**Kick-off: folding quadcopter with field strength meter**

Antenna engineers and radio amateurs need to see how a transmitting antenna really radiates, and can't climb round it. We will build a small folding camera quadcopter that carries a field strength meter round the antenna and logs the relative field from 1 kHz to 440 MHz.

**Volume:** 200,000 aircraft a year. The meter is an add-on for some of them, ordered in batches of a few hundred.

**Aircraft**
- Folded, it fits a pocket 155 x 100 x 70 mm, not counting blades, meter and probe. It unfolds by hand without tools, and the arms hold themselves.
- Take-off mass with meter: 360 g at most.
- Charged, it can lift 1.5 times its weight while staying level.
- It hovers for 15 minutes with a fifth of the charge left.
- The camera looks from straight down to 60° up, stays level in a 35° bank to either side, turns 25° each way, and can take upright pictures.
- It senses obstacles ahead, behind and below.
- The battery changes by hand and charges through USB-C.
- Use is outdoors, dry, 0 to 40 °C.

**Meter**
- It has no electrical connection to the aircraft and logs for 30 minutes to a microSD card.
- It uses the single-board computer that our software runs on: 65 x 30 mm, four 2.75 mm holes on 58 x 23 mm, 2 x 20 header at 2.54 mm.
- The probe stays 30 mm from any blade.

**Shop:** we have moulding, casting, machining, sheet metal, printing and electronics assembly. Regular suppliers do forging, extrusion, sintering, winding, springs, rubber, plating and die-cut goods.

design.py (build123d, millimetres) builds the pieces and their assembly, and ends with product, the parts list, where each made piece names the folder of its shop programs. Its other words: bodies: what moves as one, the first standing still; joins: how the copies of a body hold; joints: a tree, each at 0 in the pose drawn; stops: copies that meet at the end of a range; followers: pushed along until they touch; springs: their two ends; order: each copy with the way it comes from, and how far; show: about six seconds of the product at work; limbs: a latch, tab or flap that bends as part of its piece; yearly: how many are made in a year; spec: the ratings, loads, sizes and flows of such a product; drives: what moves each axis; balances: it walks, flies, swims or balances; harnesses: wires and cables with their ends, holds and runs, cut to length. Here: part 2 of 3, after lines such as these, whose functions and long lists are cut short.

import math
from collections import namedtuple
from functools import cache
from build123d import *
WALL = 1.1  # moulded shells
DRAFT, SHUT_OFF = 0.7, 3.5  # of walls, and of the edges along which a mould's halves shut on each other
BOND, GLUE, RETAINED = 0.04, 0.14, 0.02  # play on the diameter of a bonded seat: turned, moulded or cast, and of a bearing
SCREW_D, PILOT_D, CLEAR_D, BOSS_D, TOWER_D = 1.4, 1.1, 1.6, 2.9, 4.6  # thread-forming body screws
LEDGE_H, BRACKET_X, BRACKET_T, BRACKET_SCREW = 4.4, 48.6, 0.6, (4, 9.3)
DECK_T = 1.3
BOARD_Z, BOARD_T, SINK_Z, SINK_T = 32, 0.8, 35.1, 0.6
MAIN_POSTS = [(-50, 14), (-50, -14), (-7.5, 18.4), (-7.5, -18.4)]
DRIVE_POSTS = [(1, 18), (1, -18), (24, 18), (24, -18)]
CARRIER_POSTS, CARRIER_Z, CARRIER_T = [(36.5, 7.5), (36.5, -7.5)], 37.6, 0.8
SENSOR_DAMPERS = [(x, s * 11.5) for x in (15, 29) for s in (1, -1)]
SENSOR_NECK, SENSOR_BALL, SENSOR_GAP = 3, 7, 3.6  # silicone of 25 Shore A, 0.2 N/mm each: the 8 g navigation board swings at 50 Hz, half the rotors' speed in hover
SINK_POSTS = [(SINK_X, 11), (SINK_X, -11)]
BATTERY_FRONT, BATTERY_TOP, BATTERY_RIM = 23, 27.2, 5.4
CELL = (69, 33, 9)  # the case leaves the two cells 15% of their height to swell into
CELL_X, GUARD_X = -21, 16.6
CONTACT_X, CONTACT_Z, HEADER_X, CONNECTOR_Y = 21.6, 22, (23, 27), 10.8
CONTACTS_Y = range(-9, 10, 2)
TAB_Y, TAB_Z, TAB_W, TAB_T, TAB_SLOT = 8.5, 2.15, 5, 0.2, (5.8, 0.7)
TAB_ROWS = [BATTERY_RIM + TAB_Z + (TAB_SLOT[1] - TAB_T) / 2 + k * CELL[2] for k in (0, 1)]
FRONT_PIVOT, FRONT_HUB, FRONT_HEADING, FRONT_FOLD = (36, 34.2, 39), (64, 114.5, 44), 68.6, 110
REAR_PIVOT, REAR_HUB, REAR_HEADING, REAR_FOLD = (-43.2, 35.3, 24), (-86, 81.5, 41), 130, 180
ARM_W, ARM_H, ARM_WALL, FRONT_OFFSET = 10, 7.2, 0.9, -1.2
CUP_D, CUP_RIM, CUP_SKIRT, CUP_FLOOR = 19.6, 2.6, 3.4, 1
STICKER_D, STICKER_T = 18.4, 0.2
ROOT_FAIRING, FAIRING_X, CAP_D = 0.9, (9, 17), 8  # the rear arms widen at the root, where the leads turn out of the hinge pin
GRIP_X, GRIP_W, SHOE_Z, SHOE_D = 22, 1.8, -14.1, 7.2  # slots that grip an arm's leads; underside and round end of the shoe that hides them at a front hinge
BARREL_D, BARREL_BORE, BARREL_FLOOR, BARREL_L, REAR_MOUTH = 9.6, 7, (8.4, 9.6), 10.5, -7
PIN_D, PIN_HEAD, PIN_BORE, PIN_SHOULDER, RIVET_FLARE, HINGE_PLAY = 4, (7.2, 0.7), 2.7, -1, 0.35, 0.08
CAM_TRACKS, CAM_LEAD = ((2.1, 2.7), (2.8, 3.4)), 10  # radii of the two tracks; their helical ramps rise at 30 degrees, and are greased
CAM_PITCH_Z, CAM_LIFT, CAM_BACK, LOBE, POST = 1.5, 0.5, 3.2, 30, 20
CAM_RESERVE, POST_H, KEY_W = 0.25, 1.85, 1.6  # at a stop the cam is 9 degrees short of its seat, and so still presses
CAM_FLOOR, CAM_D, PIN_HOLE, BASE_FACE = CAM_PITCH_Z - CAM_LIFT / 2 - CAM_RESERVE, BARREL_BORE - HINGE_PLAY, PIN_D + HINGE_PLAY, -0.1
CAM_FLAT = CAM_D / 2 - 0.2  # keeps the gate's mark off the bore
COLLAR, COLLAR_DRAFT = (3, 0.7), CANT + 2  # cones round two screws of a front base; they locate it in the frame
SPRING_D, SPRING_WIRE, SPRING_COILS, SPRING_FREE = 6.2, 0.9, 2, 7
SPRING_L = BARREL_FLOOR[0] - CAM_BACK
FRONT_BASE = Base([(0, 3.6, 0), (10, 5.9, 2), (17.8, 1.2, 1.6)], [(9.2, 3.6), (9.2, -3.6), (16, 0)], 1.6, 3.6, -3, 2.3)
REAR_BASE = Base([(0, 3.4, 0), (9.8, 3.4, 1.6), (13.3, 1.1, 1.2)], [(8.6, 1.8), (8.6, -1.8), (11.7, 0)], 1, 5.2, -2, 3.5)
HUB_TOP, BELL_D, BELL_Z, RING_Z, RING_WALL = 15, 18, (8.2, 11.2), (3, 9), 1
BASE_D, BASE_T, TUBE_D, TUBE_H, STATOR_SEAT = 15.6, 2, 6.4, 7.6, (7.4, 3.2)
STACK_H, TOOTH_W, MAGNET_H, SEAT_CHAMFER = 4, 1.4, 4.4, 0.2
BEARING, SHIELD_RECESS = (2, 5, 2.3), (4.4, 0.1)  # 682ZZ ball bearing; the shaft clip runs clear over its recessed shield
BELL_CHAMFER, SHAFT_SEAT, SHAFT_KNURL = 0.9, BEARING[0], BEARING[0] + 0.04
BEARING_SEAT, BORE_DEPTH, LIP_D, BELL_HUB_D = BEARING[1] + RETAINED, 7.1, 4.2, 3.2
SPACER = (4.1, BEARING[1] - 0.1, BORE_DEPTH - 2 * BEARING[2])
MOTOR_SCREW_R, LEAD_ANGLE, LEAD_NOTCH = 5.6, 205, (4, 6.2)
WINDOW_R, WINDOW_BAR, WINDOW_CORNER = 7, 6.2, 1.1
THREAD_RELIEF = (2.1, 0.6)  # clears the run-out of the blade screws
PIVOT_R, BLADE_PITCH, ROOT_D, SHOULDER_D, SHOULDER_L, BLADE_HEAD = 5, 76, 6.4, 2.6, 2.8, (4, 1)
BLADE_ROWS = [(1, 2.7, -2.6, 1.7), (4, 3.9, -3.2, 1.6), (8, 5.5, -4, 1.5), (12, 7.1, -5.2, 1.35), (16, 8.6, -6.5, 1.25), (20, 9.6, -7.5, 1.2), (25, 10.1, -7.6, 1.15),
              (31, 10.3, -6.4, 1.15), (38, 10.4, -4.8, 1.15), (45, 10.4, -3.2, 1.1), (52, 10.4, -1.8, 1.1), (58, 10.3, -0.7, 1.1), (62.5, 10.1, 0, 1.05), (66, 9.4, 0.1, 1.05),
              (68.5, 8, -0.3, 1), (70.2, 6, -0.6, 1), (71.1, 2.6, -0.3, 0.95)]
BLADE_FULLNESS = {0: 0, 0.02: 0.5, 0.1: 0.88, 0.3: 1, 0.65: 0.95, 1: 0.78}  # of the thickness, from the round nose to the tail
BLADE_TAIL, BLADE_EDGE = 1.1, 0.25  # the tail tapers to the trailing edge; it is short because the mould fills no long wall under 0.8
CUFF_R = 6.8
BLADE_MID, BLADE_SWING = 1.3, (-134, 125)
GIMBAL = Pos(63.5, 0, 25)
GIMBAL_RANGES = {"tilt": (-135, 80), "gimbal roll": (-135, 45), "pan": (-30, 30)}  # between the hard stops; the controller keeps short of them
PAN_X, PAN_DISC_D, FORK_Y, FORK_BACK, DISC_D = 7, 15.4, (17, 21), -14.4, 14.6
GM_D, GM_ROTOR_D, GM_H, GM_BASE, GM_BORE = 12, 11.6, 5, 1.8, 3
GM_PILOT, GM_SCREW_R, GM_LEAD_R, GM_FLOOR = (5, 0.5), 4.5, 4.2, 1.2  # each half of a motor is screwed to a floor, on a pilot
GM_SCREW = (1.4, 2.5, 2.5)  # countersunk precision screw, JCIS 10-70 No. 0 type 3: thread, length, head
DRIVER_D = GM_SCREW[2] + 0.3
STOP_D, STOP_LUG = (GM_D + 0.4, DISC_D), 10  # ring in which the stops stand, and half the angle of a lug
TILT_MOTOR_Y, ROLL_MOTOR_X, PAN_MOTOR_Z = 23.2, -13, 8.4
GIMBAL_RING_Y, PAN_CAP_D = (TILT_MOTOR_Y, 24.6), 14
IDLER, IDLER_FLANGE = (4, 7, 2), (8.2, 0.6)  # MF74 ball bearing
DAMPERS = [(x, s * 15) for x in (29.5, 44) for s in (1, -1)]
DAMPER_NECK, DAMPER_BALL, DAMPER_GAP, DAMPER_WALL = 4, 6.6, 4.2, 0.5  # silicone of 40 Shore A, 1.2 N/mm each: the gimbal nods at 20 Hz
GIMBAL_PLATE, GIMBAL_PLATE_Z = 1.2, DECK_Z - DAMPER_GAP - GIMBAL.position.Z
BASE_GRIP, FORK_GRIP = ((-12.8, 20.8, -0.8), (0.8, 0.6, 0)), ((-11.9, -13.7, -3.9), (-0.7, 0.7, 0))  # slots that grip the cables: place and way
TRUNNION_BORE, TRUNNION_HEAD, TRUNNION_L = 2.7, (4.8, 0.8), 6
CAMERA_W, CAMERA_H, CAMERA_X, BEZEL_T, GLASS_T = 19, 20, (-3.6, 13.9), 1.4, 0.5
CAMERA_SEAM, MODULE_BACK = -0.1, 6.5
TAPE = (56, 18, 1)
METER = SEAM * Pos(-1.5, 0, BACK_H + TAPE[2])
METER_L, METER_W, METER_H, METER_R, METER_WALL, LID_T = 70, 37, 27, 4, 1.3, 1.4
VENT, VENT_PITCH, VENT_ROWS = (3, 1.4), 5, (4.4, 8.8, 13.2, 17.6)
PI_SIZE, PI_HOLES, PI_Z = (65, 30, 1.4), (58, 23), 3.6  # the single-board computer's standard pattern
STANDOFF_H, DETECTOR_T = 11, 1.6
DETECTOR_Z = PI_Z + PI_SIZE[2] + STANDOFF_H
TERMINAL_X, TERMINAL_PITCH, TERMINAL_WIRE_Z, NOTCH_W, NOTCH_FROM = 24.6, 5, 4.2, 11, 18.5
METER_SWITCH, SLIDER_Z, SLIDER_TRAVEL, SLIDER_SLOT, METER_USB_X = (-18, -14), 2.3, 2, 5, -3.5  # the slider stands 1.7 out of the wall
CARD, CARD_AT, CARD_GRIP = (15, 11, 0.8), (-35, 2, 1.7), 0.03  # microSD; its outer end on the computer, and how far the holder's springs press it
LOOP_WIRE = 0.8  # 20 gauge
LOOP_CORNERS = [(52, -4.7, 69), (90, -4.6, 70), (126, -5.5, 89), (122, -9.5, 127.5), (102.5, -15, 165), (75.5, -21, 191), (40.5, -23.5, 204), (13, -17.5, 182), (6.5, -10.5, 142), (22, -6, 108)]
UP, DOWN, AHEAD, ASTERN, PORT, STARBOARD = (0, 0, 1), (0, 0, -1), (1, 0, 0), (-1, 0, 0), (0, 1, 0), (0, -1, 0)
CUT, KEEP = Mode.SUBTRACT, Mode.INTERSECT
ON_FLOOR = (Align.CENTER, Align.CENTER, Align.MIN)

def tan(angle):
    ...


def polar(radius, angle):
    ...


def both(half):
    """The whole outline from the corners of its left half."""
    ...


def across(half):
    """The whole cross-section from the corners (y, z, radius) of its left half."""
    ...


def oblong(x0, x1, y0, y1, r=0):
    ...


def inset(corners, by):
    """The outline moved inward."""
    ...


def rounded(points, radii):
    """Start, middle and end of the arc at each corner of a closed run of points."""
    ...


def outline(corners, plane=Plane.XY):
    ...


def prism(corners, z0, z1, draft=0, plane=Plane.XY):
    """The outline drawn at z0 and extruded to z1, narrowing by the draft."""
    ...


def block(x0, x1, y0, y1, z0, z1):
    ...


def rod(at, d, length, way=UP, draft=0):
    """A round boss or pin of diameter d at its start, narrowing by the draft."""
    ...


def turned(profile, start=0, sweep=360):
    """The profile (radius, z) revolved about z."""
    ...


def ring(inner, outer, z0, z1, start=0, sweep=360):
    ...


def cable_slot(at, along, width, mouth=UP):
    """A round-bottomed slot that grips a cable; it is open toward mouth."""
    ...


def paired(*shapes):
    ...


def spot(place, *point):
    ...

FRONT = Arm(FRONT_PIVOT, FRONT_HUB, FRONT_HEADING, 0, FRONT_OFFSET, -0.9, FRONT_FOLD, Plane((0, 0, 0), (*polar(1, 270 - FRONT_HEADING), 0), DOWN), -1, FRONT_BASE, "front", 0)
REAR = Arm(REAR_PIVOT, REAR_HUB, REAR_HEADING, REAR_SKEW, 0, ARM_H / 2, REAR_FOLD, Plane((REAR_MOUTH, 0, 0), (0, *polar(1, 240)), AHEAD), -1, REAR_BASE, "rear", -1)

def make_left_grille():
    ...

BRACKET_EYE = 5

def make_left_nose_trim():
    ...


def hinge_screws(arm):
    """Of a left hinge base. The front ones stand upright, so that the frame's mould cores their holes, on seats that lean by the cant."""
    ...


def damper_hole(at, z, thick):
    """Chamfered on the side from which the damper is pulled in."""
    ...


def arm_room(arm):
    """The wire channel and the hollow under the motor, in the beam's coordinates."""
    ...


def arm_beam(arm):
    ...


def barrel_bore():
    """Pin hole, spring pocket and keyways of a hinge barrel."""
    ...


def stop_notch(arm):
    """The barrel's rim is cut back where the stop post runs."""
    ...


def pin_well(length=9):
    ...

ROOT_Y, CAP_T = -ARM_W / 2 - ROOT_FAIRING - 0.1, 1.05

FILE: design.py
ROOT_FACE = REAR.beam * Plane((0, ROOT_Y, 0), AHEAD, PORT).location  # z points into the arm


def before_root(depth):
    """All beyond the leading face of a rear arm's root, which also ends its barrel."""
    return REAR.beam * block(-60, 60, -90, ROOT_Y + depth, -20, 20)


def cap_seat(length=14, play=0):
    return rod((0, 0, 0), CAP_D - play, length, AHEAD) & before_root(CAP_T)


def make_hinge_cap():
    """Closes a rear barrel once the leads are threaded"""
    with BuildPart() as cap:
        add(ROOT_FACE.inverse() * cap_seat(play=GLUE))
        add(ROOT_FACE.inverse() * before_root(0), mode=CUT)
    return cap.part


def motor_screw_places():
    return [polar(MOTOR_SCREW_R, angle) for angle in (60, 180, 300)]


def left_arm(arm):
    r = BARREL_D / 2
    with BuildPart() as part:
        add(arm.beam * arm_beam(arm))
        if arm is FRONT:
            add(arm.hinge * turned([(0, 0), (r - 0.1, 0), (r + 0.02, ARM_H - arm.top), (r - 0.04, BARREL_L - 0.2), (r - 0.24, BARREL_L), (0, BARREL_L)]))
            foot = Pos(arm.seat) * Rot(0, 0, -22)  # stub leg at the tip
            level = arm.floor(arm.seat.X + 10) - arm.seat.Z
            add(foot * prism(oblong(9.35, 13, -3.4, 3.4, 1.5), level, -7, 4))
            add(foot * prism(oblong(8.9, 13, -3.4, 3.4, 1.5), level, 0.5, 8))
        else:
            add(block(-20, 20, -20, 0, -9, 9), mode=CUT)
            add(arm.hinge * rod((0, 0, 0), BARREL_D, 18) - before_root(0))
            add([arm.beam * (arm_room(arm) & block(0, GRIP_X - 2, -9, 9, -9, 9)), cap_seat()], mode=CUT)
        add([arm.cam * tool for tool in (barrel_bore(), stop_notch(arm), pin_well())], mode=CUT)
        add([arm.motor * rod((*at, -2), 1.8, 3) for at in motor_screw_places()], mode=CUT)
    return part.part


def cover_strip(arm):
    """What closes an arm's channel, in the coordinates of its underside."""
    half, end = ARM_W / 2 - ARM_WALL - 0.1, arm.cup.X - 5.8
    leading = [(0, -half)] if arm is FRONT else [(0, -half - ROOT_FAIRING), *zip(FAIRING_X, (-half - ROOT_FAIRING, -half))]
    with BuildPart() as strip:
        with BuildSketch():
            Polygon(*leading, (end, -half), (end, half), (0, half), align=None)
            add(Face(outline(inset([*arm.root, (120, 9, 0), (120, -9, 0)], 0.4)[::-1])), mode=KEEP)
            with Locations((arm.cup.X, arm.cup.Y)):
                Circle(CUP_D / 2 - 1.5, mode=CUT)
        extrude(amount=ARM_WALL)
    return strip.part


def under_shoe(wall):
    return Location((5.3, 0, SHOE_Z), (0, -34, 0)) * block(-9, 30, -9, 9, -20, wall)


def shoe_form(wall):
    """The trough in which a front arm's leads dive under its barrel, or the room in it."""
    return prism(oblong(-wall, 19, wall - 2.2, 2.2 - wall), SHOE_Z + wall, -4, -3) - under_shoe(wall)


def shoe_reliefs(reach=9):
    """For the barrel, for the arm's root, and in the inner wall for the leads' bend when the arm is folded."""
    bend = prism(oblong(0, 8.5, 0, 6), SHOE_Z + ARM_WALL, -4, -SHUT_OFF) - under_shoe(ARM_WALL)
    root = FRONT.underside * prism(oblong(0, FRONT.root[0][0] + 0.3, -9, 9), -0.05, 2, -SHUT_OFF - FRONT.rise)
    return [prism(oblong(-reach, BARREL_D / 2 + 0.1, -reach, reach), SHOE_Z + ARM_WALL, 0, -SHUT_OFF), root, bend]


def other_hand(part):
    with BuildPart() as mirrored:
        add(part)
        mirror(about=Plane.XZ, mode=Mode.REPLACE)
    return mirrored.part


@cache
def make_front_left_arm():
    return left_arm(FRONT)


@cache
def make_rear_left_arm():
    return left_arm(REAR)


def make_front_right_arm():
    return other_hand(make_front_left_arm())


def make_rear_right_arm():
    return other_hand(make_rear_left_arm())


def make_right_nose_trim():
    return other_hand(make_left_nose_trim())


def make_right_grille():
    return other_hand(make_left_grille())


@cache
def make_front_left_arm_cover():
    """Its shoe takes the leads to the hinge's axis, where they turn into the frame out of sight and reach"""
    with BuildPart() as cover:
        add(shoe_form(0) & FRONT.underside * block(-9, 30, -9, 9, -20, ARM_WALL / 2))
        add(FRONT.underside * cover_strip(FRONT))
        add([shoe_form(ARM_WALL), *shoe_reliefs()], mode=CUT)
        add(rod((0, 0, SHOE_Z + ARM_WALL), SHOE_D, ARM_WALL, DOWN, 8))
    return cover.part


def make_front_right_arm_cover():
    return other_hand(make_front_left_arm_cover())


def make_rear_arm_cover():
    """The same one, turned over, fits the other side"""
    return cover_strip(REAR)


def make_motor_sticker():
    with BuildPart() as sticker:
        Cylinder(STICKER_D / 2, STICKER_T, align=ON_FLOOR)
    return sticker.part


# ---------------------------------------------------------------- hinge unit

def cam_lobes(half_angle, z0, z1, facing):
    """Two opposite lobes, each on a track of its own, so that none meets a second lobe within a fold; facing is the way along z in which they narrow."""
    def edge(z):
        return half_angle + facing * (CAM_PITCH_Z - z) * 360 / CAM_LEAD

    low, high, ramps = z0 - 0.1, z1 + 0.1, []
    for side in (1, -1):
        sector = Face(Wire.make_polygon([(*polar(r, side * (edge(low) + more)), low) for r, more in ((1, 0), (6, 0), (6, 60), (1, 60))]))
        ramps.append(Solid.extrude_linear_with_rotation(sector, (0, 0, low), (0, 0, high - low), side * (edge(high) - edge(low))))
    return [Rot(0, 0, 180 * k) * (ring(2 * inner, 2 * outer, z0, z1, -half_angle - 25, 2 * half_angle + 50) - ramps) for k, (inner, outer) in enumerate(CAM_TRACKS)]


def hinge_base(sizes, hole, *lugs):
    back, hub, tail, end = BASE_FACE - sizes.thick, sizes.hub_d / 2, sizes.tail_d / 2, sizes.hub_end
    with BuildPart() as base:
        with BuildSketch(Plane.XY.offset(BASE_FACE)):
            Circle(BARREL_D / 2)
            add(Face(outline(both(sizes.plan)[::-1])))
        extrude(amount=-sizes.thick)
        add(turned([(0, end), (hub - 0.1, end), (hub, end + 0.3), (hub, BASE_FACE), (0, BASE_FACE)]))
        add([rod((0, 0, BASE_FACE), CAM_D, CAM_FLOOR - BASE_FACE), *lugs])
        add(cam_lobes(LOBE, CAM_FLOOR, CAM_PITCH_Z + CAM_LIFT / 2, 1))
        add(ring(BARREL_BORE + 0.1, BARREL_D, BASE_FACE, POST_H, -POST, 2 * POST))  # stop post
        add(ring(CAM_D - 1, BARREL_D, BASE_FACE, CAM_FLOOR, -POST, 2 * POST))
        add([rod((*at, back - 1), hole, 4) for at in sizes.screws], mode=CUT)
        add(turned([(0, end), (tail + RIVET_FLARE, end), (tail, end + RIVET_FLARE), (tail, PIN_SHOULDER), (PIN_D / 2, PIN_SHOULDER), (PIN_D / 2, CAM_FLOOR - 0.3),
                    (PIN_D / 2 + 0.08, CAM_FLOOR), (0, CAM_FLOOR)]), mode=CUT)
    return base.part


def make_front_hinge_base():
    seats = [(FRONT.place * FRONT.hinge).inverse() * screw * rod((0, 0, 0), 2.9, 0.7, DOWN, -COLLAR_DRAFT) for screw in hinge_screws(FRONT)]
    collars = [rod((*at, BASE_FACE), *COLLAR, draft=COLLAR_DRAFT) for at in FRONT_BASE.screws[:2]]
    return hinge_base(FRONT_BASE, CLEAR_D + 0.3, *seats, *collars)


def make_rear_hinge_base():
    return hinge_base(REAR_BASE, CLEAR_D)


def hinge_cam(fold):
    """Slides on its keys in the barrel; at each end of the fold its ramps press the arm against the stop. Ramps, keys and pin are greased."""
    face = CAM_PITCH_Z + CAM_LIFT / 2 + CAM_RESERVE
    with BuildPart() as cam:
        with BuildSketch(Plane.XY.offset(face)):
            Circle(CAM_D / 2)
            Rectangle(7.9, KEY_W)
            Circle(PIN_HOLE / 2, mode=CUT)
        extrude(amount=CAM_BACK - face)
        add(cam_lobes(fold / 2 - LOBE, CAM_PITCH_Z - CAM_LIFT / 2, face, -1))
        split(bisect_by=Plane.XZ.offset(-CAM_FLAT))
    return cam.part


def make_front_hinge_cam():
    return hinge_cam(FRONT_FOLD)


def make_rear_hinge_cam():
    return hinge_cam(REAR_FOLD)


def pin_profile(base, riveted=True):
    """A shouldered rivet: the shoulder sets the barrel's end play, and the tail is spread into the base's countersink. The leads pass through a rear one."""
    tail, end, bore, head = base.tail_d / 2, base.hub_end, PIN_BORE / 2, PIN_HEAD[0] / 2
    top, tip = BARREL_FLOOR[1] + PIN_HEAD[1], end if riveted else end - 0.15
    rim = [(tail + RIVET_FLARE, end), (tail, end + RIVET_FLARE)] if riveted else [(tail, tip)]
    body = [*rim, (tail, PIN_SHOULDER), (PIN_D / 2, PIN_SHOULDER), (PIN_D / 2, BARREL_FLOOR[1]), (head, BARREL_FLOOR[1]), (head, top - 0.2), (head - 0.2, top),
            (bore + 0.7, top), (bore + 0.2, top - 0.3), (bore, top - 0.9)]
    if base is REAR_BASE:
        return [(bore, end + RIVET_FLARE), (bore + 0.2 * riveted, tip), *body]
    return [(0, end + 0.5), (0.7, tip), *body, (bore, 3.4), (0, 3)]


def revolved(profile):
    with BuildPart() as part:
        with BuildSketch(Plane.XZ):
            Polygon(*profile, align=None)
        revolve(axis=Axis.Z)
    return part.part


def sleeve(inner, outer, length):
    with BuildPart() as part:
        with BuildSketch():
            Circle(outer / 2)
            Circle(inner / 2, mode=CUT)
        extrude(amount=length)
    return part.part


def make_front_hinge_pin():
    return revolved(pin_profile(FRONT_BASE))


def make_rear_hinge_pin():
    return revolved(pin_profile(REAR_BASE))


def make_hinge_spring():
    return sleeve(SPRING_D - 2 * SPRING_WIRE, SPRING_D, SPRING_L)


# ---------------------------------------------------------------- rotor motor and blades

def make_motor_base():
    with BuildPart() as base:
        with BuildSketch(Plane.XZ):
            Polygon((BEARING_SEAT / 2, SEAT_CHAMFER), (BEARING_SEAT / 2 + SEAT_CHAMFER, 0), (BASE_D / 2, 0), (BASE_D / 2, BASE_T), (STATOR_SEAT[0] / 2, BASE_T), (STATOR_SEAT[0] / 2, STATOR_SEAT[1]),
                    (TUBE_D / 2, STATOR_SEAT[1]), (TUBE_D / 2, TUBE_H - 0.3), (TUBE_D / 2 - 0.3, TUBE_H), (LIP_D / 2, TUBE_H), (LIP_D / 2, BORE_DEPTH), (BEARING_SEAT / 2, BORE_DEPTH), align=None)
        revolve(axis=Axis.Z)
        with BuildSketch():
            with Locations(*motor_screw_places()):
                Circle(0.8)  # M1.6
            with Locations((LEAD_NOTCH[1] + 2, 0)):
                SlotCenterToCenter(4, LEAD_NOTCH[0])
        extrude(amount=BASE_T, mode=CUT)
    return base.part


def bell_windows():
    with BuildSketch() as windows:
        Circle(WINDOW_R)
        Rectangle(BELL_D, WINDOW_BAR, mode=CUT)
        fillet(windows.vertices().filter_by(lambda v: abs(abs(v.Y) - WINDOW_BAR / 2) < 0.01), WINDOW_CORNER)
    return windows.sketch


def make_motor_bell():
    """The ram that presses the shaft in lands on the top face, which sets the end play. With ring and magnets the rotor is balanced to G6.3."""
    low, top = BELL_Z
    spigot = BELL_D / 2 - RING_WALL - BOND / 2
    with BuildPart() as bell:
        with BuildSketch(Plane.XZ):
            Polygon((SHAFT_SEAT / 2, BORE_DEPTH), (BELL_HUB_D / 2, BORE_DEPTH), (BELL_HUB_D / 2, low), (spigot - SEAT_CHAMFER, low), (spigot, low + SEAT_CHAMFER), (spigot, RING_Z[1]), (BELL_D / 2, RING_Z[1]),
                    (BELL_D / 2, top - BELL_CHAMFER), (BELL_D / 2 - BELL_CHAMFER, top), (SHAFT_SEAT / 2, top), align=None)
        revolve(axis=Axis.Z)
        with BuildSketch(Plane.XY.offset(low)):
            add(bell_windows())
            with Locations((PIVOT_R, 0), (-PIVOT_R, 0)):
                Circle(1)  # M2
        extrude(amount=top - low, mode=CUT)
        add([rod((x, 0, top), *THREAD_RELIEF, DOWN) for x in (PIVOT_R, -PIVOT_R)], mode=CUT)
    return bell.part


def make_flux_ring():
    return sleeve(BELL_D - 2 * RING_WALL, BELL_D, RING_Z[1] - RING_Z[0])


def make_bearing_spacer():
    return sleeve(*SPACER)


def make_magnet_ring():
    with BuildPart() as magnets:
        add(ring(14.4, BELL_D - 2 * RING_WALL - BOND, RING_Z[0], RING_Z[0] + MAGNET_H))
        with PolarLocations(7.2, 12):  # twelve poles
            Box(0.8, 0.3, 20, mode=CUT)
    return magnets.part


def make_stator():
    seat = STATOR_SEAT[1]
    with BuildPart() as stator:
        with BuildSketch(Plane.XY.offset(seat)):
            Circle(7)
            Circle(6.5, mode=CUT)
            with PolarLocations(6.8, 9, 20):
                Rectangle(1.4, 1, mode=CUT)
            with PolarLocations(5.2, 9):
                Rectangle(3, TOOTH_W)
            Circle(4.05)
            Circle((TUBE_D + BOND) / 2, mode=CUT)
        extrude(amount=STACK_H)
    return stator.part


def make_windings():
    seat = STATOR_SEAT[1]
    with BuildPart() as windings:
        coil = prism(oblong(-1.45, 1.45, seat - 0.45, seat + STACK_H + 0.45, 0.8), 4.15, 6.2, -9, Plane.YZ) - block(3, 7, -TOOTH_W / 2, TOOTH_W / 2, seat, seat + STACK_H)
        add([Rot(0, 0, 40 * k) * coil for k in range(9)])
        add(ring(8.6, 10.6, seat - 1, seat - 0.3))  # crossovers
        add(block(4.8, 6.8, -1.5, 1.5, -1.6, seat - 0.4))  # sleeve of the three leads
    return windings.part


def make_motor_shaft():
    r, top = BEARING[0] / 2, BELL_Z[1]
    return revolved([(0, -1.3), (r - 0.2, -1.3), (r, -1.1), (r, -0.45), (0.75, -0.45), (0.75, 0), (r, 0), (r, BELL_Z[0]), (SHAFT_KNURL / 2, BELL_Z[0] + 0.2),
                     (SHAFT_KNURL / 2, top - 0.2), (r - 0.2, top), (0, top)])


def blade_line(row):
    """Points (y, z, half thickness) along the camber line of one section, from the leading edge."""
    x, lead, trail, thick = row
    ease = min(max((x - 4) / 18, 0), 1)
    ease = ease * ease * (3 - 2 * ease)
    slope = ease * BLADE_PITCH / (2 * math.pi * max(x + PIVOT_R, 32))
    stations = [(lead + (trail + BLADE_TAIL - lead) * t, thick * full) for t, full in BLADE_FULLNESS.items()] + [(trail, BLADE_EDGE)]
    return [(y, BLADE_MID + 0.7 * ease + slope * (y - 2) + 0.14 * ease * (lead - y) * (y - trail) / (lead - trail), height / 2) for y, height in stations]


@cache
def make_anticlockwise_blade():
    sections = []
    for row in BLADE_ROWS:
        upper, lower = ([Vector(row[0], y, z + side * half) for y, z, half in blade_line(row)] for side in (1, -1))
        steps = [math.sqrt(t) for t in BLADE_FULLNESS]
        faces = [Edge.make_spline(points[:-1], parameters=steps) for points in (upper, lower)]
        tail = [upper[-2], upper[-1], lower[-1], lower[-2]]
        sections.append(Wire([faces[0], *map(Edge.make_line, tail, tail[1:]), faces[1]]))
    r, top = ROOT_D / 2, SHOULDER_L + BLADE_HEAD[1] - 0.1
    with BuildPart() as blade:
        add(Solid.make_loft(sections))
        add(turned([(0, 0.05), (r, 0.05), (r + 0.1, BLADE_MID), (r - 0.1, top - 0.3), (r - 0.4, top), (0, top)]))
        cuff = turned([(0, BLADE_MID), (CUFF_R, BLADE_MID), (CUFF_R - 0.3, BLADE_MID + 1.15), (r - 0.3, BLADE_MID + 1.6), (0, BLADE_MID + 1.6)])
        add(cuff & prism([(0, -2.25, 0), (8, -3.85, 0), (8, 5.3, 0), (0, 2.1, 0)], BLADE_MID, top, 12))
        add(rod((0, 0, 0), SHOULDER_D + 0.15, top), mode=CUT)
        add(rod((0, 0, SHOULDER_L - 0.1), BLADE_HEAD[0] + 0.25, 2), mode=CUT)
    return blade.part


def make_clockwise_blade():
    return other_hand(make_anticlockwise_blade())


BLADE_SCREW_TOP, BLADE_SCREW_L = SHOULDER_L + BLADE_HEAD[1], BELL_Z[1] - BELL_Z[0]
BLADE_SCREW_PROFILE = [(0, -BLADE_SCREW_L), (1, -BLADE_SCREW_L), (1, 0), (SHOULDER_D / 2, 0), (SHOULDER_D / 2, SHOULDER_L), (BLADE_HEAD[0] / 2, SHOULDER_L),
                       (BLADE_HEAD[0] / 2, BLADE_SCREW_TOP - 0.2), (BLADE_HEAD[0] / 2 - 0.2, BLADE_SCREW_TOP), (0, BLADE_SCREW_TOP)]
BLADE_SOCKET = (1.5, 1)  # hexagon key size, depth


def make_blade_screw():
    with BuildPart() as screw:
        add(revolved(BLADE_SCREW_PROFILE))
        with BuildSketch(Plane.XY.offset(BLADE_SCREW_TOP)):
            RegularPolygon(BLADE_SOCKET[0] / 2, 6, major_radius=False)
        extrude(amount=-BLADE_SOCKET[1], mode=CUT)
    return screw.part


# ---------------------------------------------------------------- gimbal

def die_cast(corners, depth=9):
    """An outline with draft above and below the die's parting at z = 0."""
    plan = inset(corners, depth * tan(1.2))
    return Solid.make_loft([outline(plan, Plane.XY.offset(-depth)), outline(corners), outline(plan, Plane.XY.offset(depth))], ruled=True)


# Each motor's z runs from the stator's back to the rotor's top; its screws stand on x, its leads toward y
TILT_MOTOR, ROLL_MOTOR, PAN_MOTOR = (Plane(*place).location for place in (((0, TILT_MOTOR_Y, 0), AHEAD, STARBOARD), ((ROLL_MOTOR_X, 0, 0), STARBOARD, AHEAD), ((PAN_X, 0, PAN_MOTOR_Z), PORT, UP)))


def stator_screws(motor):
    return [motor * Pos(x, 0, -GM_FLOOR) * Rot(180, 0, 0) for x in (GM_SCREW_R, -GM_SCREW_R)]


def rotor_screws(motor):
    return [motor * Pos(x, 0, GM_H + GM_FLOOR) for x in (GM_SCREW_R, -GM_SCREW_R)]


def sunk_holes(places, reach=0.3):
    head = GM_SCREW[2] / 2
    hole = turned([(0, -GM_FLOOR), (CLEAR_D / 2, -GM_FLOOR), (CLEAR_D / 2, CLEAR_D / 2 - head), (head + 0.25, 0.25), (head + 0.25, reach), (0, reach)])
    return [place * hole for place in places]


def pilot_hole(depth=2):
    """Takes a stator's pilot, with a keyhole for its leads."""
    return rod((0, 0, 0), GM_PILOT[0] + 0.06, depth, DOWN) + prism(oblong(-1.5, 1.5, 0, GM_LEAD_R + 1.2, 0.8), 0, -depth)


def motor_pocket(d, depth, length):
    """A round seat whose mouth is chamfered."""
    return turned([(0, 0), ((d + GLUE) / 2, 0), ((d + GLUE) / 2, depth - 0.45), (d / 2 + 0.2, depth - 0.15), (d / 2 + 0.2, length), (0, length)])


def stop_lug(angle, z0, z1):
    return prism([(*polar(d / 2, angle + side * STOP_LUG), 0) for d, side in zip((*STOP_D, *STOP_D[::-1]), (1, 1, -1, -1))], z0, z1)


def cable_grip(at, along, width, foot, mouth=UP):
    """A slotted pad that rises from the height foot."""
    pad = Plane(at, along, mouth).location * prism(oblong(-1, 1, -1.8, 1.8, 0.4), -abs(foot - at[2]), 1.2, 2)
    return pad - cable_slot(at, along, width, mouth)


BASE_STEP = -9.4


def gimbal_base_casting():
    """Hangs on the dampers and carries the tilt motor and its idler bearing"""
    (inner, outer), top = GIMBAL_RING_Y, GIMBAL_PLATE_Z
    (x, y, z), (dx, dy, _) = BASE_GRIP
    with BuildPart() as base:
        add(prism(both([(-31.6, 11.5, 1.5), (-16, 11.5, 3.4), (-16, 18.5, 0), (-37.5, 18.5, 3.4), (-37.5, 12.6, 2), (-35.4, 11, 1)]), top, top - GIMBAL_PLATE, 3))
        add(paired(prism([(-21, 18.1, 0), (-14.4, 18.1, 2), (-10.2, inner + 0.1, 1), (-8, inner + 0.1, 0), (-8, outer - 0.1, 0), (-11.2, outer - 0.1, 2), (-15.2, 19.8, 1), (-21, 19.8, 0)], top, -5, 2)))
        add(paired(prism(oblong(BASE_STEP, -5, inner + 0.04, outer - 0.04), 0, -5, 1.2)))
        cheek = both([(inner, 2.5, 0), (inner + 0.13, 8, 0), (outer - 0.13, 8, 0), (outer, 2.5, 0)])  # flat where motor and bearing flange seat
        add(paired(rod((0, inner - 1, 0), DISC_D + 0.2, 4, PORT) & prism(cheek, -9, 9, plane=Plane.YZ)))
        add(TILT_MOTOR * stop_lug(180, -0.5, 1.7))
        for side, width in ((1, 1.2), (-1, 1.3)):
            add(cable_grip((x, side * y, z), (dx, side * dy, 0), width, top))
        add([TILT_MOTOR * pilot_hole(), *(damper_hole((x - GIMBAL.position.X, y), top - GIMBAL_PLATE, GIMBAL_PLATE) for x, y in DAMPERS)], mode=CUT)
    return base.part


def make_gimbal_base():
    with BuildPart() as base:
        add(gimbal_base_casting())
        add([rod((0, 1 - GIMBAL_RING_Y[0], 0), IDLER[1] + RETAINED, 6, STARBOARD), *sunk_holes(stator_screws(TILT_MOTOR))], mode=CUT)
    return base.part


def fork_seats(length=5):
    """Of the tilt rotor, of the roll stator, and of the trunnion between the two holes through which the driver reaches the tilt rotor's screws."""
    return [[TILT_MOTOR * Pos(0, 0, GM_H) * Rot(180, 0, 0) * motor_pocket(GM_ROTOR_D, FORK_Y[1] + GM_H - TILT_MOTOR_Y, length)],
            [ROLL_MOTOR * (motor_pocket(GM_D, 2.8, length) + pilot_hole())],
            [rod((x, 1 - FORK_Y[0], 0), d, length + 1, STARBOARD) for x, d in ((0, IDLER[0] + BOND), (GM_SCREW_R, DRIVER_D), (-GM_SCREW_R, DRIVER_D))]]


def fork_channel():
    """Lets the cable out of the trunnion and down under the fork."""
    return prism(oblong(-2.6, 2.4, -FORK_Y[0] - 2.2, -FORK_Y[0] + 1.2, 0.6), -9, 2.4, 1.5)


def tilt_fork_casting():
    inner, outer = FORK_Y
    (down, up), (left, right) = GIMBAL_RANGES["tilt"], GIMBAL_RANGES["gimbal roll"]
    with BuildPart() as fork:
        add(die_cast(both([(FORK_BACK + 0.4, 15, 6), (-5, outer - 0.6, 5), (0, outer - 0.6, 0), (0, inner + 1.2, 0), (-4.6, inner + 1.2, 4), (FORK_BACK + 2.6, 13.6, 4)]), 3))
        add(paired(rod((0, inner - 1, 0), DISC_D, 6, PORT) & die_cast(oblong(-9, 9, inner, outer))))
        add(rod((FORK_BACK - 1, 0, 0), DISC_D, 7, AHEAD) & die_cast(oblong(FORK_BACK, ROLL_MOTOR_X + 2.8, -9, 9)))
        add(TILT_MOTOR * ring(*STOP_D, 0.5, 3, STOP_LUG - 180 - down, 360 - 2 * STOP_LUG - up + down))  # the ends of these two skirts are the stops
        add(ROLL_MOTOR * ring(*STOP_D, 2, 3.75, STOP_LUG - 90 + right, 360 - 2 * STOP_LUG - right + left))
        add(cable_grip(*FORK_GRIP, 1.3, 0, DOWN))
        add([*(tool for seat in fork_seats() for tool in seat), fork_channel()], mode=CUT)
    return fork.part


def make_tilt_fork():
    with BuildPart() as fork:
        add(tilt_fork_casting())
        add(sunk_holes(rotor_screws(TILT_MOTOR) + stator_screws(ROLL_MOTOR)), mode=CUT)
    return fork.part

def make_trunnion():
    r, bore, (head, thick) = IDLER[0] / 2, TRUNNION_BORE / 2, TRUNNION_HEAD
    return revolved([(bore, -TRUNNION_L), (r - 0.2, -TRUNNION_L), (r - BOND / 2, 0.3 - TRUNNION_L), (r - BOND / 2, 0), (head / 2, 0), (head / 2, thick), (bore + 0.3, thick), (bore, 0)])


ROLL_ARM_X, ROLL_ARM_TOP = (ROLL_MOTOR_X + GM_H - 1, ROLL_MOTOR_X + GM_H + 1.4), PAN_MOTOR_Z + GM_H + 1.2
ROLL_ARM_UNDER = ROLL_ARM_TOP - 2.4
ROLL_ARM_FACE = [(ROLL_ARM_X[1] + 0.25, ROLL_ARM_UNDER, 0), (ROLL_ARM_X[1] - 0.17, -8, 0)]
ROLL_ARM_SIDE = [(2.5, 16, 0), (2.8, 10, 3), (6.75, 3, 6), (6.9, 0, 0)]


def roll_rotor_seat(length=1.2):
    return ROLL_MOTOR * Pos(0, 0, GM_H) * Rot(180, 0, 0) * (motor_pocket(GM_ROTOR_D, 1, length) + rod((0, 0, 0), GM_BORE + 1.6, 1.8, DOWN))


def pan_rotor_seat():
    return PAN_MOTOR * Pos(0, 0, GM_H) * Rot(180, 0, 0) * motor_pocket(GM_ROTOR_D, 1.3, 3)


def roll_arm_casting():
    back, r = ROLL_ARM_X[0], PAN_DISC_D / 2
    with BuildPart() as arm:
        add(prism([(back + 0.2, -8, 0), (back, 0, 0), (back + 0.4, ROLL_ARM_TOP, 2.5), (16, ROLL_ARM_TOP, 0), (16, ROLL_ARM_UNDER, 0), *ROLL_ARM_FACE], -9, 9, plane=Plane.XZ))
        add(prism(across(ROLL_ARM_SIDE), back - 1, PAN_X, plane=Plane.YZ) + (rod((back - 1, 0, 0), 13.8, 5, AHEAD) & block(-20, 0, -9, 9, -9, 0)), mode=KEEP)
        add(prism(both([(-5.4, 5.1, 0.6), (0.5, 5.7, 8), (PAN_X - 2, r, r), (PAN_X + r, r, r - 0.1)]), ROLL_ARM_UNDER, ROLL_ARM_TOP, 2.5))  # paddle over the pan motor
        add([ROLL_MOTOR * stop_lug(-90, 2.95, GM_H), PAN_MOTOR * stop_lug(90, 2, GM_H)])
        add([roll_rotor_seat(), pan_rotor_seat()], mode=CUT)
    return arm.part


def make_roll_arm():
    with BuildPart() as arm:
        add(roll_arm_casting())
        add(sunk_holes(rotor_screws(ROLL_MOTOR) + rotor_screws(PAN_MOTOR)), mode=CUT)
    return arm.part


def make_pan_cap():
    """A film over the two screws in the paddle."""
    with BuildPart() as cap:
        Cylinder(PAN_CAP_D / 2, STICKER_T, align=ON_FLOOR)
    return cap.part


def camera_outline(by=0):
    return inset(oblong(-CAMERA_W / 2, CAMERA_W / 2, -CAMERA_H / 2, CAMERA_H / 2, 4), by)


def camera_form(wall):
    back, front = CAMERA_X
    rows = ((back + wall, 2.6 + wall / 2), (back + 1 + wall * 0.7, 1.2 + wall * 0.8), (back + 3.2 + wall * 0.2, 0.2 + wall), (front, wall))
    return Solid.make_loft([outline(camera_outline(by), Plane.YZ.offset(x)) for x, by in rows], ruled=True)


def pan_motor_seat(length=4):
    return PAN_MOTOR * (motor_pocket(GM_D, 1.6, length) + pilot_hole(GM_FLOOR + 0.2))


def make_camera_shell():
    front, ceiling = CAMERA_X[1], PAN_MOTOR_Z - GM_FLOOR
    with BuildPart() as shell:
        add(camera_form(0))
        add([camera_form(WALL), block(-9, CAMERA_SEAM, -12, 12, -12, 12)], mode=CUT)
        add(prism(oblong(-9, 9, ceiling - 0.07, 12), CAMERA_SEAM + 2, front - 1.7, 0.6, Plane.YZ) & camera_form(WALL / 2))  # floor of the pan motor
        add(paired(*(prism(oblong(7, 8.9, z - 0.6, z + 0.6), CAMERA_SEAM + 2, MODULE_BACK, 1, Plane.YZ) for z in (4, -4))))  # the module seats on these ribs
        add([PAN_MOTOR * stop_lug(90 - end - math.copysign(2 * STOP_LUG, end), 0.7, 3.2) for end in GIMBAL_RANGES["pan"]])
        add([pan_motor_seat(), *sunk_holes(stator_screws(PAN_MOTOR), CAMERA_H)], mode=CUT)  # the driver comes through the underside; the module's edge then shuts those holes off from the lens
    return shell.part


def make_camera_back():
    """Goes on after the pan motor's leads are soldered to the module"""
    back, lip = CAMERA_X[0], CAMERA_SEAM + 0.7
    with BuildPart() as cover:
        add(camera_form(0) & block(back, CAMERA_SEAM, -12, 12, -12, 12))
        add(prism(camera_outline(WALL + 0.2 + GLUE / 2), CAMERA_SEAM, lip, 2, Plane.YZ))
        add(prism(camera_outline(2.3), lip, back + WALL, 12, Plane.YZ), mode=CUT)
        with BuildSketch(Plane.YZ.offset(back)):  # the cable swings in this slot as the camera pans
            SlotOverall(13, 3.6)
        extrude(amount=2, mode=CUT)
    return cover.part


def make_camera_bezel():
    front = CAMERA_X[1]
    with BuildPart() as bezel:
        add(prism(camera_outline(), front, front + BEZEL_T, 15, Plane.YZ))
        add(prism(camera_outline(WALL + GLUE / 2), front, front - 0.7, 2, Plane.YZ))
        add(prism(camera_outline(2.4), front - 2, front + 2, plane=Plane.YZ), mode=CUT)
        add(prism(camera_outline(1.5 - GLUE / 2), front + BEZEL_T - GLASS_T, front + 2, plane=Plane.YZ), mode=CUT)
    return bezel.part


def damper_ball(neck, ball, gap, lower, wall):
    """The ball, or a wall inside it the hollow, which is open through the foot."""
    r = neck / 2
    with BuildPart() as form:
        with BuildSketch(Plane.XZ):
            with Locations((0, gap / 2)):
                SlotOverall(ball - 2 * wall, gap - 0.7 - 2 * wall)
            with Locations((0, -lower - 0.7)):
                Rectangle(2 * (r - wall), lower + 0.7 + gap / 2, align=(Align.CENTER, Align.MIN))
            split(bisect_by=Plane.YZ)
        revolve(axis=Axis.Z)
    return form.part


def damper(neck, ball, gap, lower, upper):
    """A thin hollow ball between two plates, lower and upper thick. Its tail draws it through the one, and then its head through the other"""
    r, top = neck / 2, gap + upper
    with BuildPart() as part:
        add(turned([(0, -lower - 0.7), (r + 0.9, -lower - 0.7), (r + 0.9, -lower), (r, -lower), (r, 0), (r + 0.55, 0), (r + 0.55, gap), (r, gap), (r, top), (r + 0.6, top), (r + 0.6, top + 0.4),
                    (0.7, top + 1.8), (0.6, top + 5), (0, top + 5)]))
        add(damper_ball(neck, ball, gap, lower, 0))
        add(damper_ball(neck, ball, gap, lower, DAMPER_WALL), mode=CUT)
    return part.part


GIMBAL_DAMPER, SENSOR_DAMPER = (DAMPER_NECK, DAMPER_BALL, DAMPER_GAP, GIMBAL_PLATE), (SENSOR_NECK, SENSOR_BALL, SENSOR_GAP, CARRIER_T)


def make_damper():
    return damper(*GIMBAL_DAMPER, DECK_T)


def make_sensor_damper():
    return damper(*SENSOR_DAMPER, BOARD_T)


# ---------------------------------------------------------------- meter

def meter_outline(by=0):
    return inset(oblong(-METER_L / 2, METER_L / 2, -METER_W / 2, METER_W / 2, METER_R), by)


def pi_holes():
    return [(sx * PI_HOLES[0] / 2, sy * PI_HOLES[1] / 2) for sx in (1, -1) for sy in (1, -1)]


def lid_catches(grow=0):
    """Beads on the lid's lip, and with some play the grooves that take them."""
    y, z = METER_W / 2 - METER_WALL, METER_H - LID_T - 2.2
    bead = [(y - 0.3, z - 0.9 - grow, 0), (y + 0.35 + grow, z + 0.2 - grow, 0), (y + 0.35 + grow, z + 0.4, 0), (y - 0.3, z + 0.4 + (0.65 + grow) / tan(40), 0)]  # 40 degree return face
    return paired(*(prism(bead, x - 3 - grow, x + 3 + grow, plane=Plane.YZ) for x in (-25, 14)))


def make_meter_tray():
    top, board = METER_H - LID_T, DETECTOR_Z + DETECTOR_T
    with BuildPart() as tray:
        add(prism(meter_outline(), 0, top))
        chamfer(tray.faces().sort_by(Axis.Z)[0].edges(), 0.6)
        add(prism(meter_outline(METER_WALL), 1.2, top), mode=CUT)
        add([rod((x, y, 1), 6, PI_Z - 1) for x, y in pi_holes()])
        add([Pos(x, y) * turned([(0, 0), (2.5, 0), (2.5, 0.2), (1.4, 1.3), (1.4, PI_Z), (0, PI_Z)]) for x, y in pi_holes()], mode=CUT)
        vents = []
        for row, z in enumerate(VENT_ROWS):
            for k in range(-6, 7):
                at = (k + row % 2 / 2) * VENT_PITCH
                if abs(at) < METER_L / 2 - METER_R - 1.5:
                    ported = z > board - 2 and -24 < at < 5
                    vents.append(block(at - VENT[0] / 2, at + VENT[0] / 2, 0 if ported else -METER_W, METER_W, z, z + VENT[1]))
                if abs(at) < METER_W / 2 - METER_R - 1.5:
                    ends = (1, -1) if row or abs(at - CARD_AT[1]) > 9 else (1,)
                    vents += [block(side * 33, side * METER_L, at - VENT[0] / 2, at + VENT[0] / 2, z, z + VENT[1]) for side in ends]
        vents += [block(33, METER_L, at - VENT[0] / 2, at + VENT[0] / 2, 22, 22 + VENT[1]) for at in (-2 * VENT_PITCH, 2 * VENT_PITCH)]
        add(vents + lid_catches(0.2), mode=CUT)
        add(block(NOTCH_FROM, METER_L, -NOTCH_W / 2, NOTCH_W / 2, board + 2.6, top), mode=CUT)
        add(Pos(METER_SWITCH) * block(-SLIDER_SLOT / 2, SLIDER_SLOT / 2, -9, 0, board + SLIDER_Z - 1.4, top), mode=CUT)
        add(Pos(0, CARD_AT[1]) * block(-METER_L, -33, -5.8, 5.8, PI_Z - 0.4, PI_Z + 4.2), mode=CUT)  # for the card and a finger nail
        add(block(-METER_L, -33, -6, 6, top - 1.4, top), mode=CUT)  # nail notch under the lid
        add(block(METER_USB_X - 5.6, METER_USB_X + 5.6, -METER_W, -10, board - 1, board + 4), mode=CUT)  # takes a micro-USB plug
    return tray.part


def make_meter_lid():
    under = METER_H - LID_T
    with BuildPart() as lid:
        add(prism(meter_outline(), under, METER_H))
        chamfer(lid.faces().sort_by(Axis.Z)[-1].edges(), 0.8)
        add(prism(meter_outline(METER_WALL + 0.15), under - 3.2, under) - prism(meter_outline(METER_WALL + 1.15), 0, METER_H))
        add(lid_catches())
        tongue = SLIDER_SLOT / 2 - 0.2  # closes the slot above the slider
        add(Pos(METER_SWITCH[0], -METER_W / 2) * block(-tongue, tongue, 0, METER_WALL + 0.3, DETECTOR_Z + DETECTOR_T + SLIDER_Z + 1.4, under))
        add(block(NOTCH_FROM, METER_L, -NOTCH_W / 2, NOTCH_W / 2, 0, METER_H), mode=CUT)
    return lid.part


def make_meter_tape():
    with BuildPart() as tape:
        with BuildSketch():
            RectangleRounded(*TAPE[:2], 2)
        extrude(amount=TAPE[2])
    return tape.part


def loop_path():
    """Corners and bend radii of the probe, from the terminal's right pole round to its left."""
    z = DETECTOR_Z + DETECTOR_T + TERMINAL_WIRE_Z
    pole = lambda x, side, rise=0: spot(METER, x, side * TERMINAL_PITCH / 2, z + rise)
    points = [pole(TERMINAL_X - 2, -1), pole(39, -1), *map(Vector, LOOP_CORNERS), pole(36.5, -0.6, 6), pole(35.5, 1), pole(TERMINAL_X - 2, 1)]
    radii = [0]
    for a, b, c in zip(points, points[1:], points[2:]):
        radii.append(math.floor(0.48 * min((a - b).length, (c - b).length) * tan((a - b).get_angle(c - b) / 2)))
    return points, radii + [0]


def make_probe_loop():
    points, radii = loop_path()
    arcs = rounded(points, radii)
    with BuildPart() as loop:
        with BuildLine() as path:
            for arc, following in zip(arcs, arcs[1:]):
                if arc[1] is not None:
                    ThreePointArc(*arc)
                Line(arc[2], following[0])
        with BuildSketch(Plane(points[0], z_dir=points[1] - points[0])):
            Circle(LOOP_WIRE / 2)
        sweep(path=path.wire())
    return loop.part


# ---------------------------------------------------------------- circuit boards

BOARDS = {  # outline, holes (x, y, diameter), thickness
    "main": (both([(-55.6, 7, 0), (-53.2, 18.5, 0), (-34, 18.5, 0), (-31.5, 21, 0), (-4.5, 21, 0)]), [(*at, CLEAR_D) for at in MAIN_POSTS] + [(*at, BOSS_D + 0.5) for at in SINK_POSTS], BOARD_T),
    "drive": (oblong(-2.5, 28, -21, 21), [(*at, CLEAR_D) for at in DRIVE_POSTS], BOARD_T),
    "navigation": (both([(11.5, 14.8, 0), (32.3, 14.8, 0), (32.3, 5, 0), (38, 5, 0)]), [(*at, SENSOR_NECK) for at in SENSOR_DAMPERS], BOARD_T),
    "battery": (oblong(-16.6, 16.6, BATTERY_RIM, BATTERY_TOP - WALL - 0.1, 0.6), [], BOARD_T),
    "detector": (oblong(-PI_SIZE[0] / 2, PI_SIZE[0] / 2, -PI_SIZE[1] / 2 - 1.5, PI_SIZE[1] / 2, 3), [(*at, 2.75) for at in pi_holes()], DETECTOR_T),
}
LINK_Y = -9.7
SOCKETS = {"front left": (18, 19.3), "front right": (18, -19.3), "rear left": (8, 19.3), "rear right": (8, -19.3), "link in": (1, LINK_Y), "link out": (-7.8, LINK_Y),
           "navigation out": (-13.6, 3), "navigation in": (15.6, 0), "left vision": (-13.6, 14.4), "right vision": (-13.6, -14.4), "gimbal": (-7.8, 2.3), "downward": (-7.8, 11.8), "video": (-13.6, -5),
           "front left aerial": (-19, 15.8), "front right aerial": (-19, -15.8), "rear left aerial": (-35, 15.8), "rear right aerial": (-35, -15.8), "meter cell": (17, -1.5)}
PHASES, PHASE_PITCH = "UVW", 2.4
BATTERY_NETS = ("+BATT", "+BATT", "+BATT", "MID", "TEMP", "GAUGE_SDA", "GAUGE_SCL", "GND", "GND", "GND")  # three blades a pole bear 21 A
# Plugs of unlike pin-out differ in their number of ways: downward sensor 4, navigation 6, gimbal 7, vision 8, drive link 9
LINK_NETS = ("+SYS", "+SYS", "GND", "GND", "DRIVE_TX", "DRIVE_RX", "GND", "MID", "TEMP")
NAV_NETS = ("+3V3", "GND", "NAV_TX", "NAV_RX", "SDA", "SCL")
SERVO_NETS = ("+GIMBAL", "GND", "GIMBAL_BUS")
GIMBAL_NETS = (*SERVO_NETS, None, *SERVO_NETS)
CELL_NETS = ("+CELL", "GND", "TEMP")


def serial_nets(supply, name):
    """A camera's supply and its one differential pair."""
    return supply, "GND", f"{name}_P", f"{name}_N"


def bare_board(name):
    corners, holes, thickness = BOARDS[name]
    with BuildPart() as board:
        with BuildSketch():
            add(Face(outline(corners)))
            for x, y, d in holes:
                with Locations((x, y)):
                    Circle(d / 2, mode=CUT)
        extrude(amount=thickness, dir=UP)
    return board.part


def make_main_board():
    return bare_board("main")


def make_drive_board():
    return bare_board("drive")


def make_navigation_board():
    return bare_board("navigation")


def make_battery_board():
    with BuildPart() as board:
        add(bare_board("battery"))
        with BuildSketch():  # plated slots for the cells' tabs
            with Locations(*((side * TAB_Y, z) for z in TAB_ROWS for side in (1, -1))):
                SlotOverall(*TAB_SLOT)
        extrude(amount=BOARD_T, mode=CUT)
    return board.part


def make_detector_board():
    with BuildPart() as board:
        add(bare_board("detector"))
        add([Pos(METER_SWITCH) * rod((x, 0, 0), 1.5, DETECTOR_T) for x in (4.1, -4.1)], mode=CUT)  # for the switch's two lugs
    return board.part


# ---------------------------------------------------------------- bought parts

def unit(*solids, less=()):
    with BuildPart() as part:
        add(list(solids))
        if less:
            add(list(less), mode=CUT)
    return part.part


def pan_screw(d, length, head, height, point):
    body = turned([(0, -length), (d / 2 - point / 2, -length), (d / 2, point - length), (d / 2, 0), (head / 2, 0), (head / 2, height * 0.55), (head * 0.35, height), (0, height)])
    return unit(body, less=[Rot(0, 0, a) * block(-0.28 * head, 0.28 * head, -0.06 * head, 0.06 * head, height / 2, height) for a in (0, 90)])


def make_body_screw(length):
    return pan_screw(SCREW_D, length, 2.7, 1.16, 1.1)


def countersunk_screw(d, length, head, rim):
    body = turned([(0, -length), (d / 2, -length), (d / 2, (d - head) / 2 - rim), (head / 2, -rim), *[(head / 2, 0)] * bool(rim), (0, 0)])
    return unit(body, less=[Rot(0, 0, a) * block(-0.28 * head, 0.28 * head, -0.06 * head, 0.06 * head, -0.3 * d, 0) for a in (0, 90)])


def make_e_clip():
    return unit(ring(1.5, 4, 0, 0.4), less=[block(0, 3, -0.64, 0.64, 0, 1)])


def bearing_rings(bore, outer, width):
    return sleeve(outer - 1, outer, width), sleeve(bore, bore + 1, width) + Pos(0, 0, 0.2) * sleeve(bore + 0.8, outer - 1.06, width - 0.4)


def make_rotor_bearing():
    outer, inner = bearing_rings(*BEARING)
    return unit(outer, less=[rod((0, 0, 0), *SHIELD_RECESS), rod((0, 0, BEARING[2]), *SHIELD_RECESS, DOWN)]), inner


def motor_taps(z):
    return [rod((x, 0, z), GM_SCREW[0], GM_BASE) for x in (GM_SCREW_R, -GM_SCREW_R)]


def make_gimbal_stator():
    bore, (pilot, proud), top = GM_BORE / 2 + 0.45, GM_PILOT, GM_H - GM_BASE - 0.05
    return unit(turned([(bore, -proud), (pilot / 2 - 0.2, -proud), (pilot / 2, 0.2 - proud), (pilot / 2, 0), (GM_D / 2, 0), (GM_D / 2, GM_BASE), (3.7, GM_BASE), (3.7, top), (bore, top)]), less=motor_taps(0))


def make_gimbal_rotor():
    r, bore, under = GM_ROTOR_D / 2, GM_BORE / 2, GM_H - GM_BASE
    return unit(turned([(bore, 0.5), (bore + 0.25, 0.2), (bore + 0.42, 0.2), (bore + 0.42, under), (5.3, under), (5.3, GM_BASE + 0.1), (r, GM_BASE + 0.1), (r, GM_H), (bore + 0.4, GM_H), (bore, GM_H - 0.4)]),
                less=motor_taps(under))


def make_camera_module():
    half = PAN_MOTOR_Z - GM_FLOOR - 0.4
    return unit(prism(camera_outline(WALL + 0.14), MODULE_BACK, MODULE_BACK + 2, plane=Plane.YZ), block(MODULE_BACK + 2, 12, -half, half, -half, half), rod((12, 0, 0), 12, 2.6, AHEAD),
                less=[block(0, 20, -12, 12, half, 12), rod((14.6, 0, 0), 8, 1, ASTERN, 45)])


def make_camera_glass():
    return unit(prism(camera_outline(1.5), CAMERA_X[1] + BEZEL_T - GLASS_T, CAMERA_X[1] + BEZEL_T, plane=Plane.YZ))


def make_forward_camera():
    lens = Plane.YZ.location * turned([(0, 2.8), (4, 2.8), (4, 13.6), (2.8, 14.3), (1.4, 14.7), (0, 14.8)])
    return unit(block(0, 2.8, -4, 4, -4, 4), lens, rod((0, 0, 0), BRACKET_EYE - 0.2, BRACKET_T - 0.1, ASTERN))


def make_rearward_camera():
    return unit(block(-2.2, 0, -2.7, 2.7, -2.7, 2.7), rod((-2.2, 0, 0), 4.6, 2.1, ASTERN))


def make_downward_module():
    return unit(block(-4, 4, -12, 12, 0, 4), *(rod((0, y, 0), 4.5, 0.8, DOWN) for y in (8, -8)), prism(oblong(-2, 2, -3.5, 3.5, 1), 0, -0.8))


def make_antenna():
    return unit(block(-11, 11, -0.9, 0.9, -0.2, 0))


def make_flight_cell():
    length, width, height = CELL
    pouch = prism(oblong(-width / 2, width / 2, 0, height, 1.5), -length / 2, length / 2, plane=Plane.YZ)
    return unit(pouch, *paired(block(length / 2, GUARD_X + BOARD_T + 0.8 - CELL_X, TAB_Y - TAB_W / 2, TAB_Y + TAB_W / 2, TAB_Z - TAB_T / 2, TAB_Z + TAB_T / 2)))


def contact_blades(shorter=0):
    return [block(CONTACT_X - 3.3 + shorter, CONTACT_X + 0.5, y - 0.25, y + 0.25, CONTACT_Z - 1.6, CONTACT_Z + 1.6) for y in CONTACTS_Y]


def make_battery_socket():
    return unit(block(GUARD_X + BOARD_T, CONTACT_X, -CONNECTOR_Y, CONNECTOR_Y, CONTACT_Z - 2.4, CONTACT_Z + 2.4), less=contact_blades())


def make_battery_header():
    return unit(block(*HEADER_X, -CONNECTOR_Y, CONNECTOR_Y, CONTACT_Z - 2.4, BOARD_Z), block(CONTACT_X + 0.3, HEADER_X[0], 1 - CONNECTOR_Y, CONNECTOR_Y - 1, CONTACT_Z - 2, CONTACT_Z + 2),
                *contact_blades(0.3))


def make_switch_body():
    legs = [block(x - 0.35, x + 0.35, -4.5, 4.5, 0, 0.3) for x in (2.25, -2.25)]
    return unit(block(-3, 3, -3, 3, 0, 3.5), *legs, less=[rod((0, 0, 2.45), 3.6, 2)])


def make_computer():
    """Board with processor, radio can, card holder and sockets; the 2 x 20 header stands on its standard place."""
    length, width, t = PI_SIZE
    card = Pos(CARD_AT) * block(0, CARD[0], -CARD[1] / 2, CARD[1] / 2, CARD_GRIP, CARD[2])
    parts = [block(-11, 1, -7, 5, t, t + 1.2), block(4, 15, -6, 5, t, t + 1.4), block(-31, -19.5, -4, 8, t, t + 1.4), block(-25.7, -14.5, -15.5, -8, t, t + 3.2),
             block(5, 13, -15.8, -10, t, t + 2.7), block(17.5, 25.5, -15.8, -10, t, t + 2.7), block(28.5, 32.5, -8, 8, t, t + 1.2), block(-25.4, 25.4, 9, 14, t, t + 2.5)]
    return unit(prism(oblong(-length / 2, length / 2, -width / 2, width / 2, 3), 0, t), *parts, *header_pins(), less=[card, *(rod((x, y, 0), 2.75, t) for x, y in pi_holes())])


def make_memory_card():
    return unit(Pos(CARD_AT) * block(0, CARD[0], -CARD[1] / 2, CARD[1] / 2, 0, CARD[2]))


def slider(travel=0):
    """The meter switch's knob on its carriage, or with the travel the room that it runs in."""
    return Pos(-SLIDER_TRAVEL / 2, 0, SLIDER_Z) * (block(-1, 1 + travel, -6.2, 0, -1, 1) + block(-2.5, 2.5 + travel, -1.6, 1.4, -1.6, 1.6))


def make_meter_switch():
    return unit(block(-4.3, 4.3, -2.2, 2.2, 0, 4.6), less=[slider(SLIDER_TRAVEL)])


def header_pins():
    top = PI_SIZE[2] + 2.5
    return [block(-24.5, 24.5, y - 0.32, y + 0.32, top, top + 6) for y in (PI_HOLES[1] / 2 - 1.27, PI_HOLES[1] / 2 + 1.27)]  # each row as a bar


def make_header_socket():
    return unit(block(-25.4, 25.4, 9, 14, PI_SIZE[2] + 2.5, PI_SIZE[2] + STANDOFF_H), less=header_pins())


def make_standoff():
    with BuildPart() as standoff:
        with BuildSketch():
            RegularPolygon(2.5, 6, major_radius=False)
            Circle(1.25, mode=CUT)
        extrude(amount=STANDOFF_H)
    return standoff.part


def make_terminal():
    body = prism([(4, 0, 0), (4, 6.4, 0), (2.6, 10, 0), (-3.2, 10, 0), (-3.6, 6.4, 0), (-3.6, 0, 0)], -TERMINAL_PITCH, TERMINAL_PITCH, plane=Plane.XZ)
    y = TERMINAL_PITCH / 2
    return unit(body, less=paired(block(-2.4, 4, y - 1.5, y + 1.5, TERMINAL_WIRE_Z - LOOP_WIRE / 2, 6), rod((0, y, 6), 2.5, 2), rod((0, y, 7.4), 3.8, 3)))


def make_terminal_screws():
    y = TERMINAL_PITCH / 2
    tip = TERMINAL_WIRE_Z + LOOP_WIRE / 2
    return unit(*paired(rod((0, y, tip), 2.5, 7.4 - tip), rod((0, y, 7.4), 3.6, 1.8)), less=paired(block(-2, 2, y - 0.3, y + 0.3, 8.5, 10)))
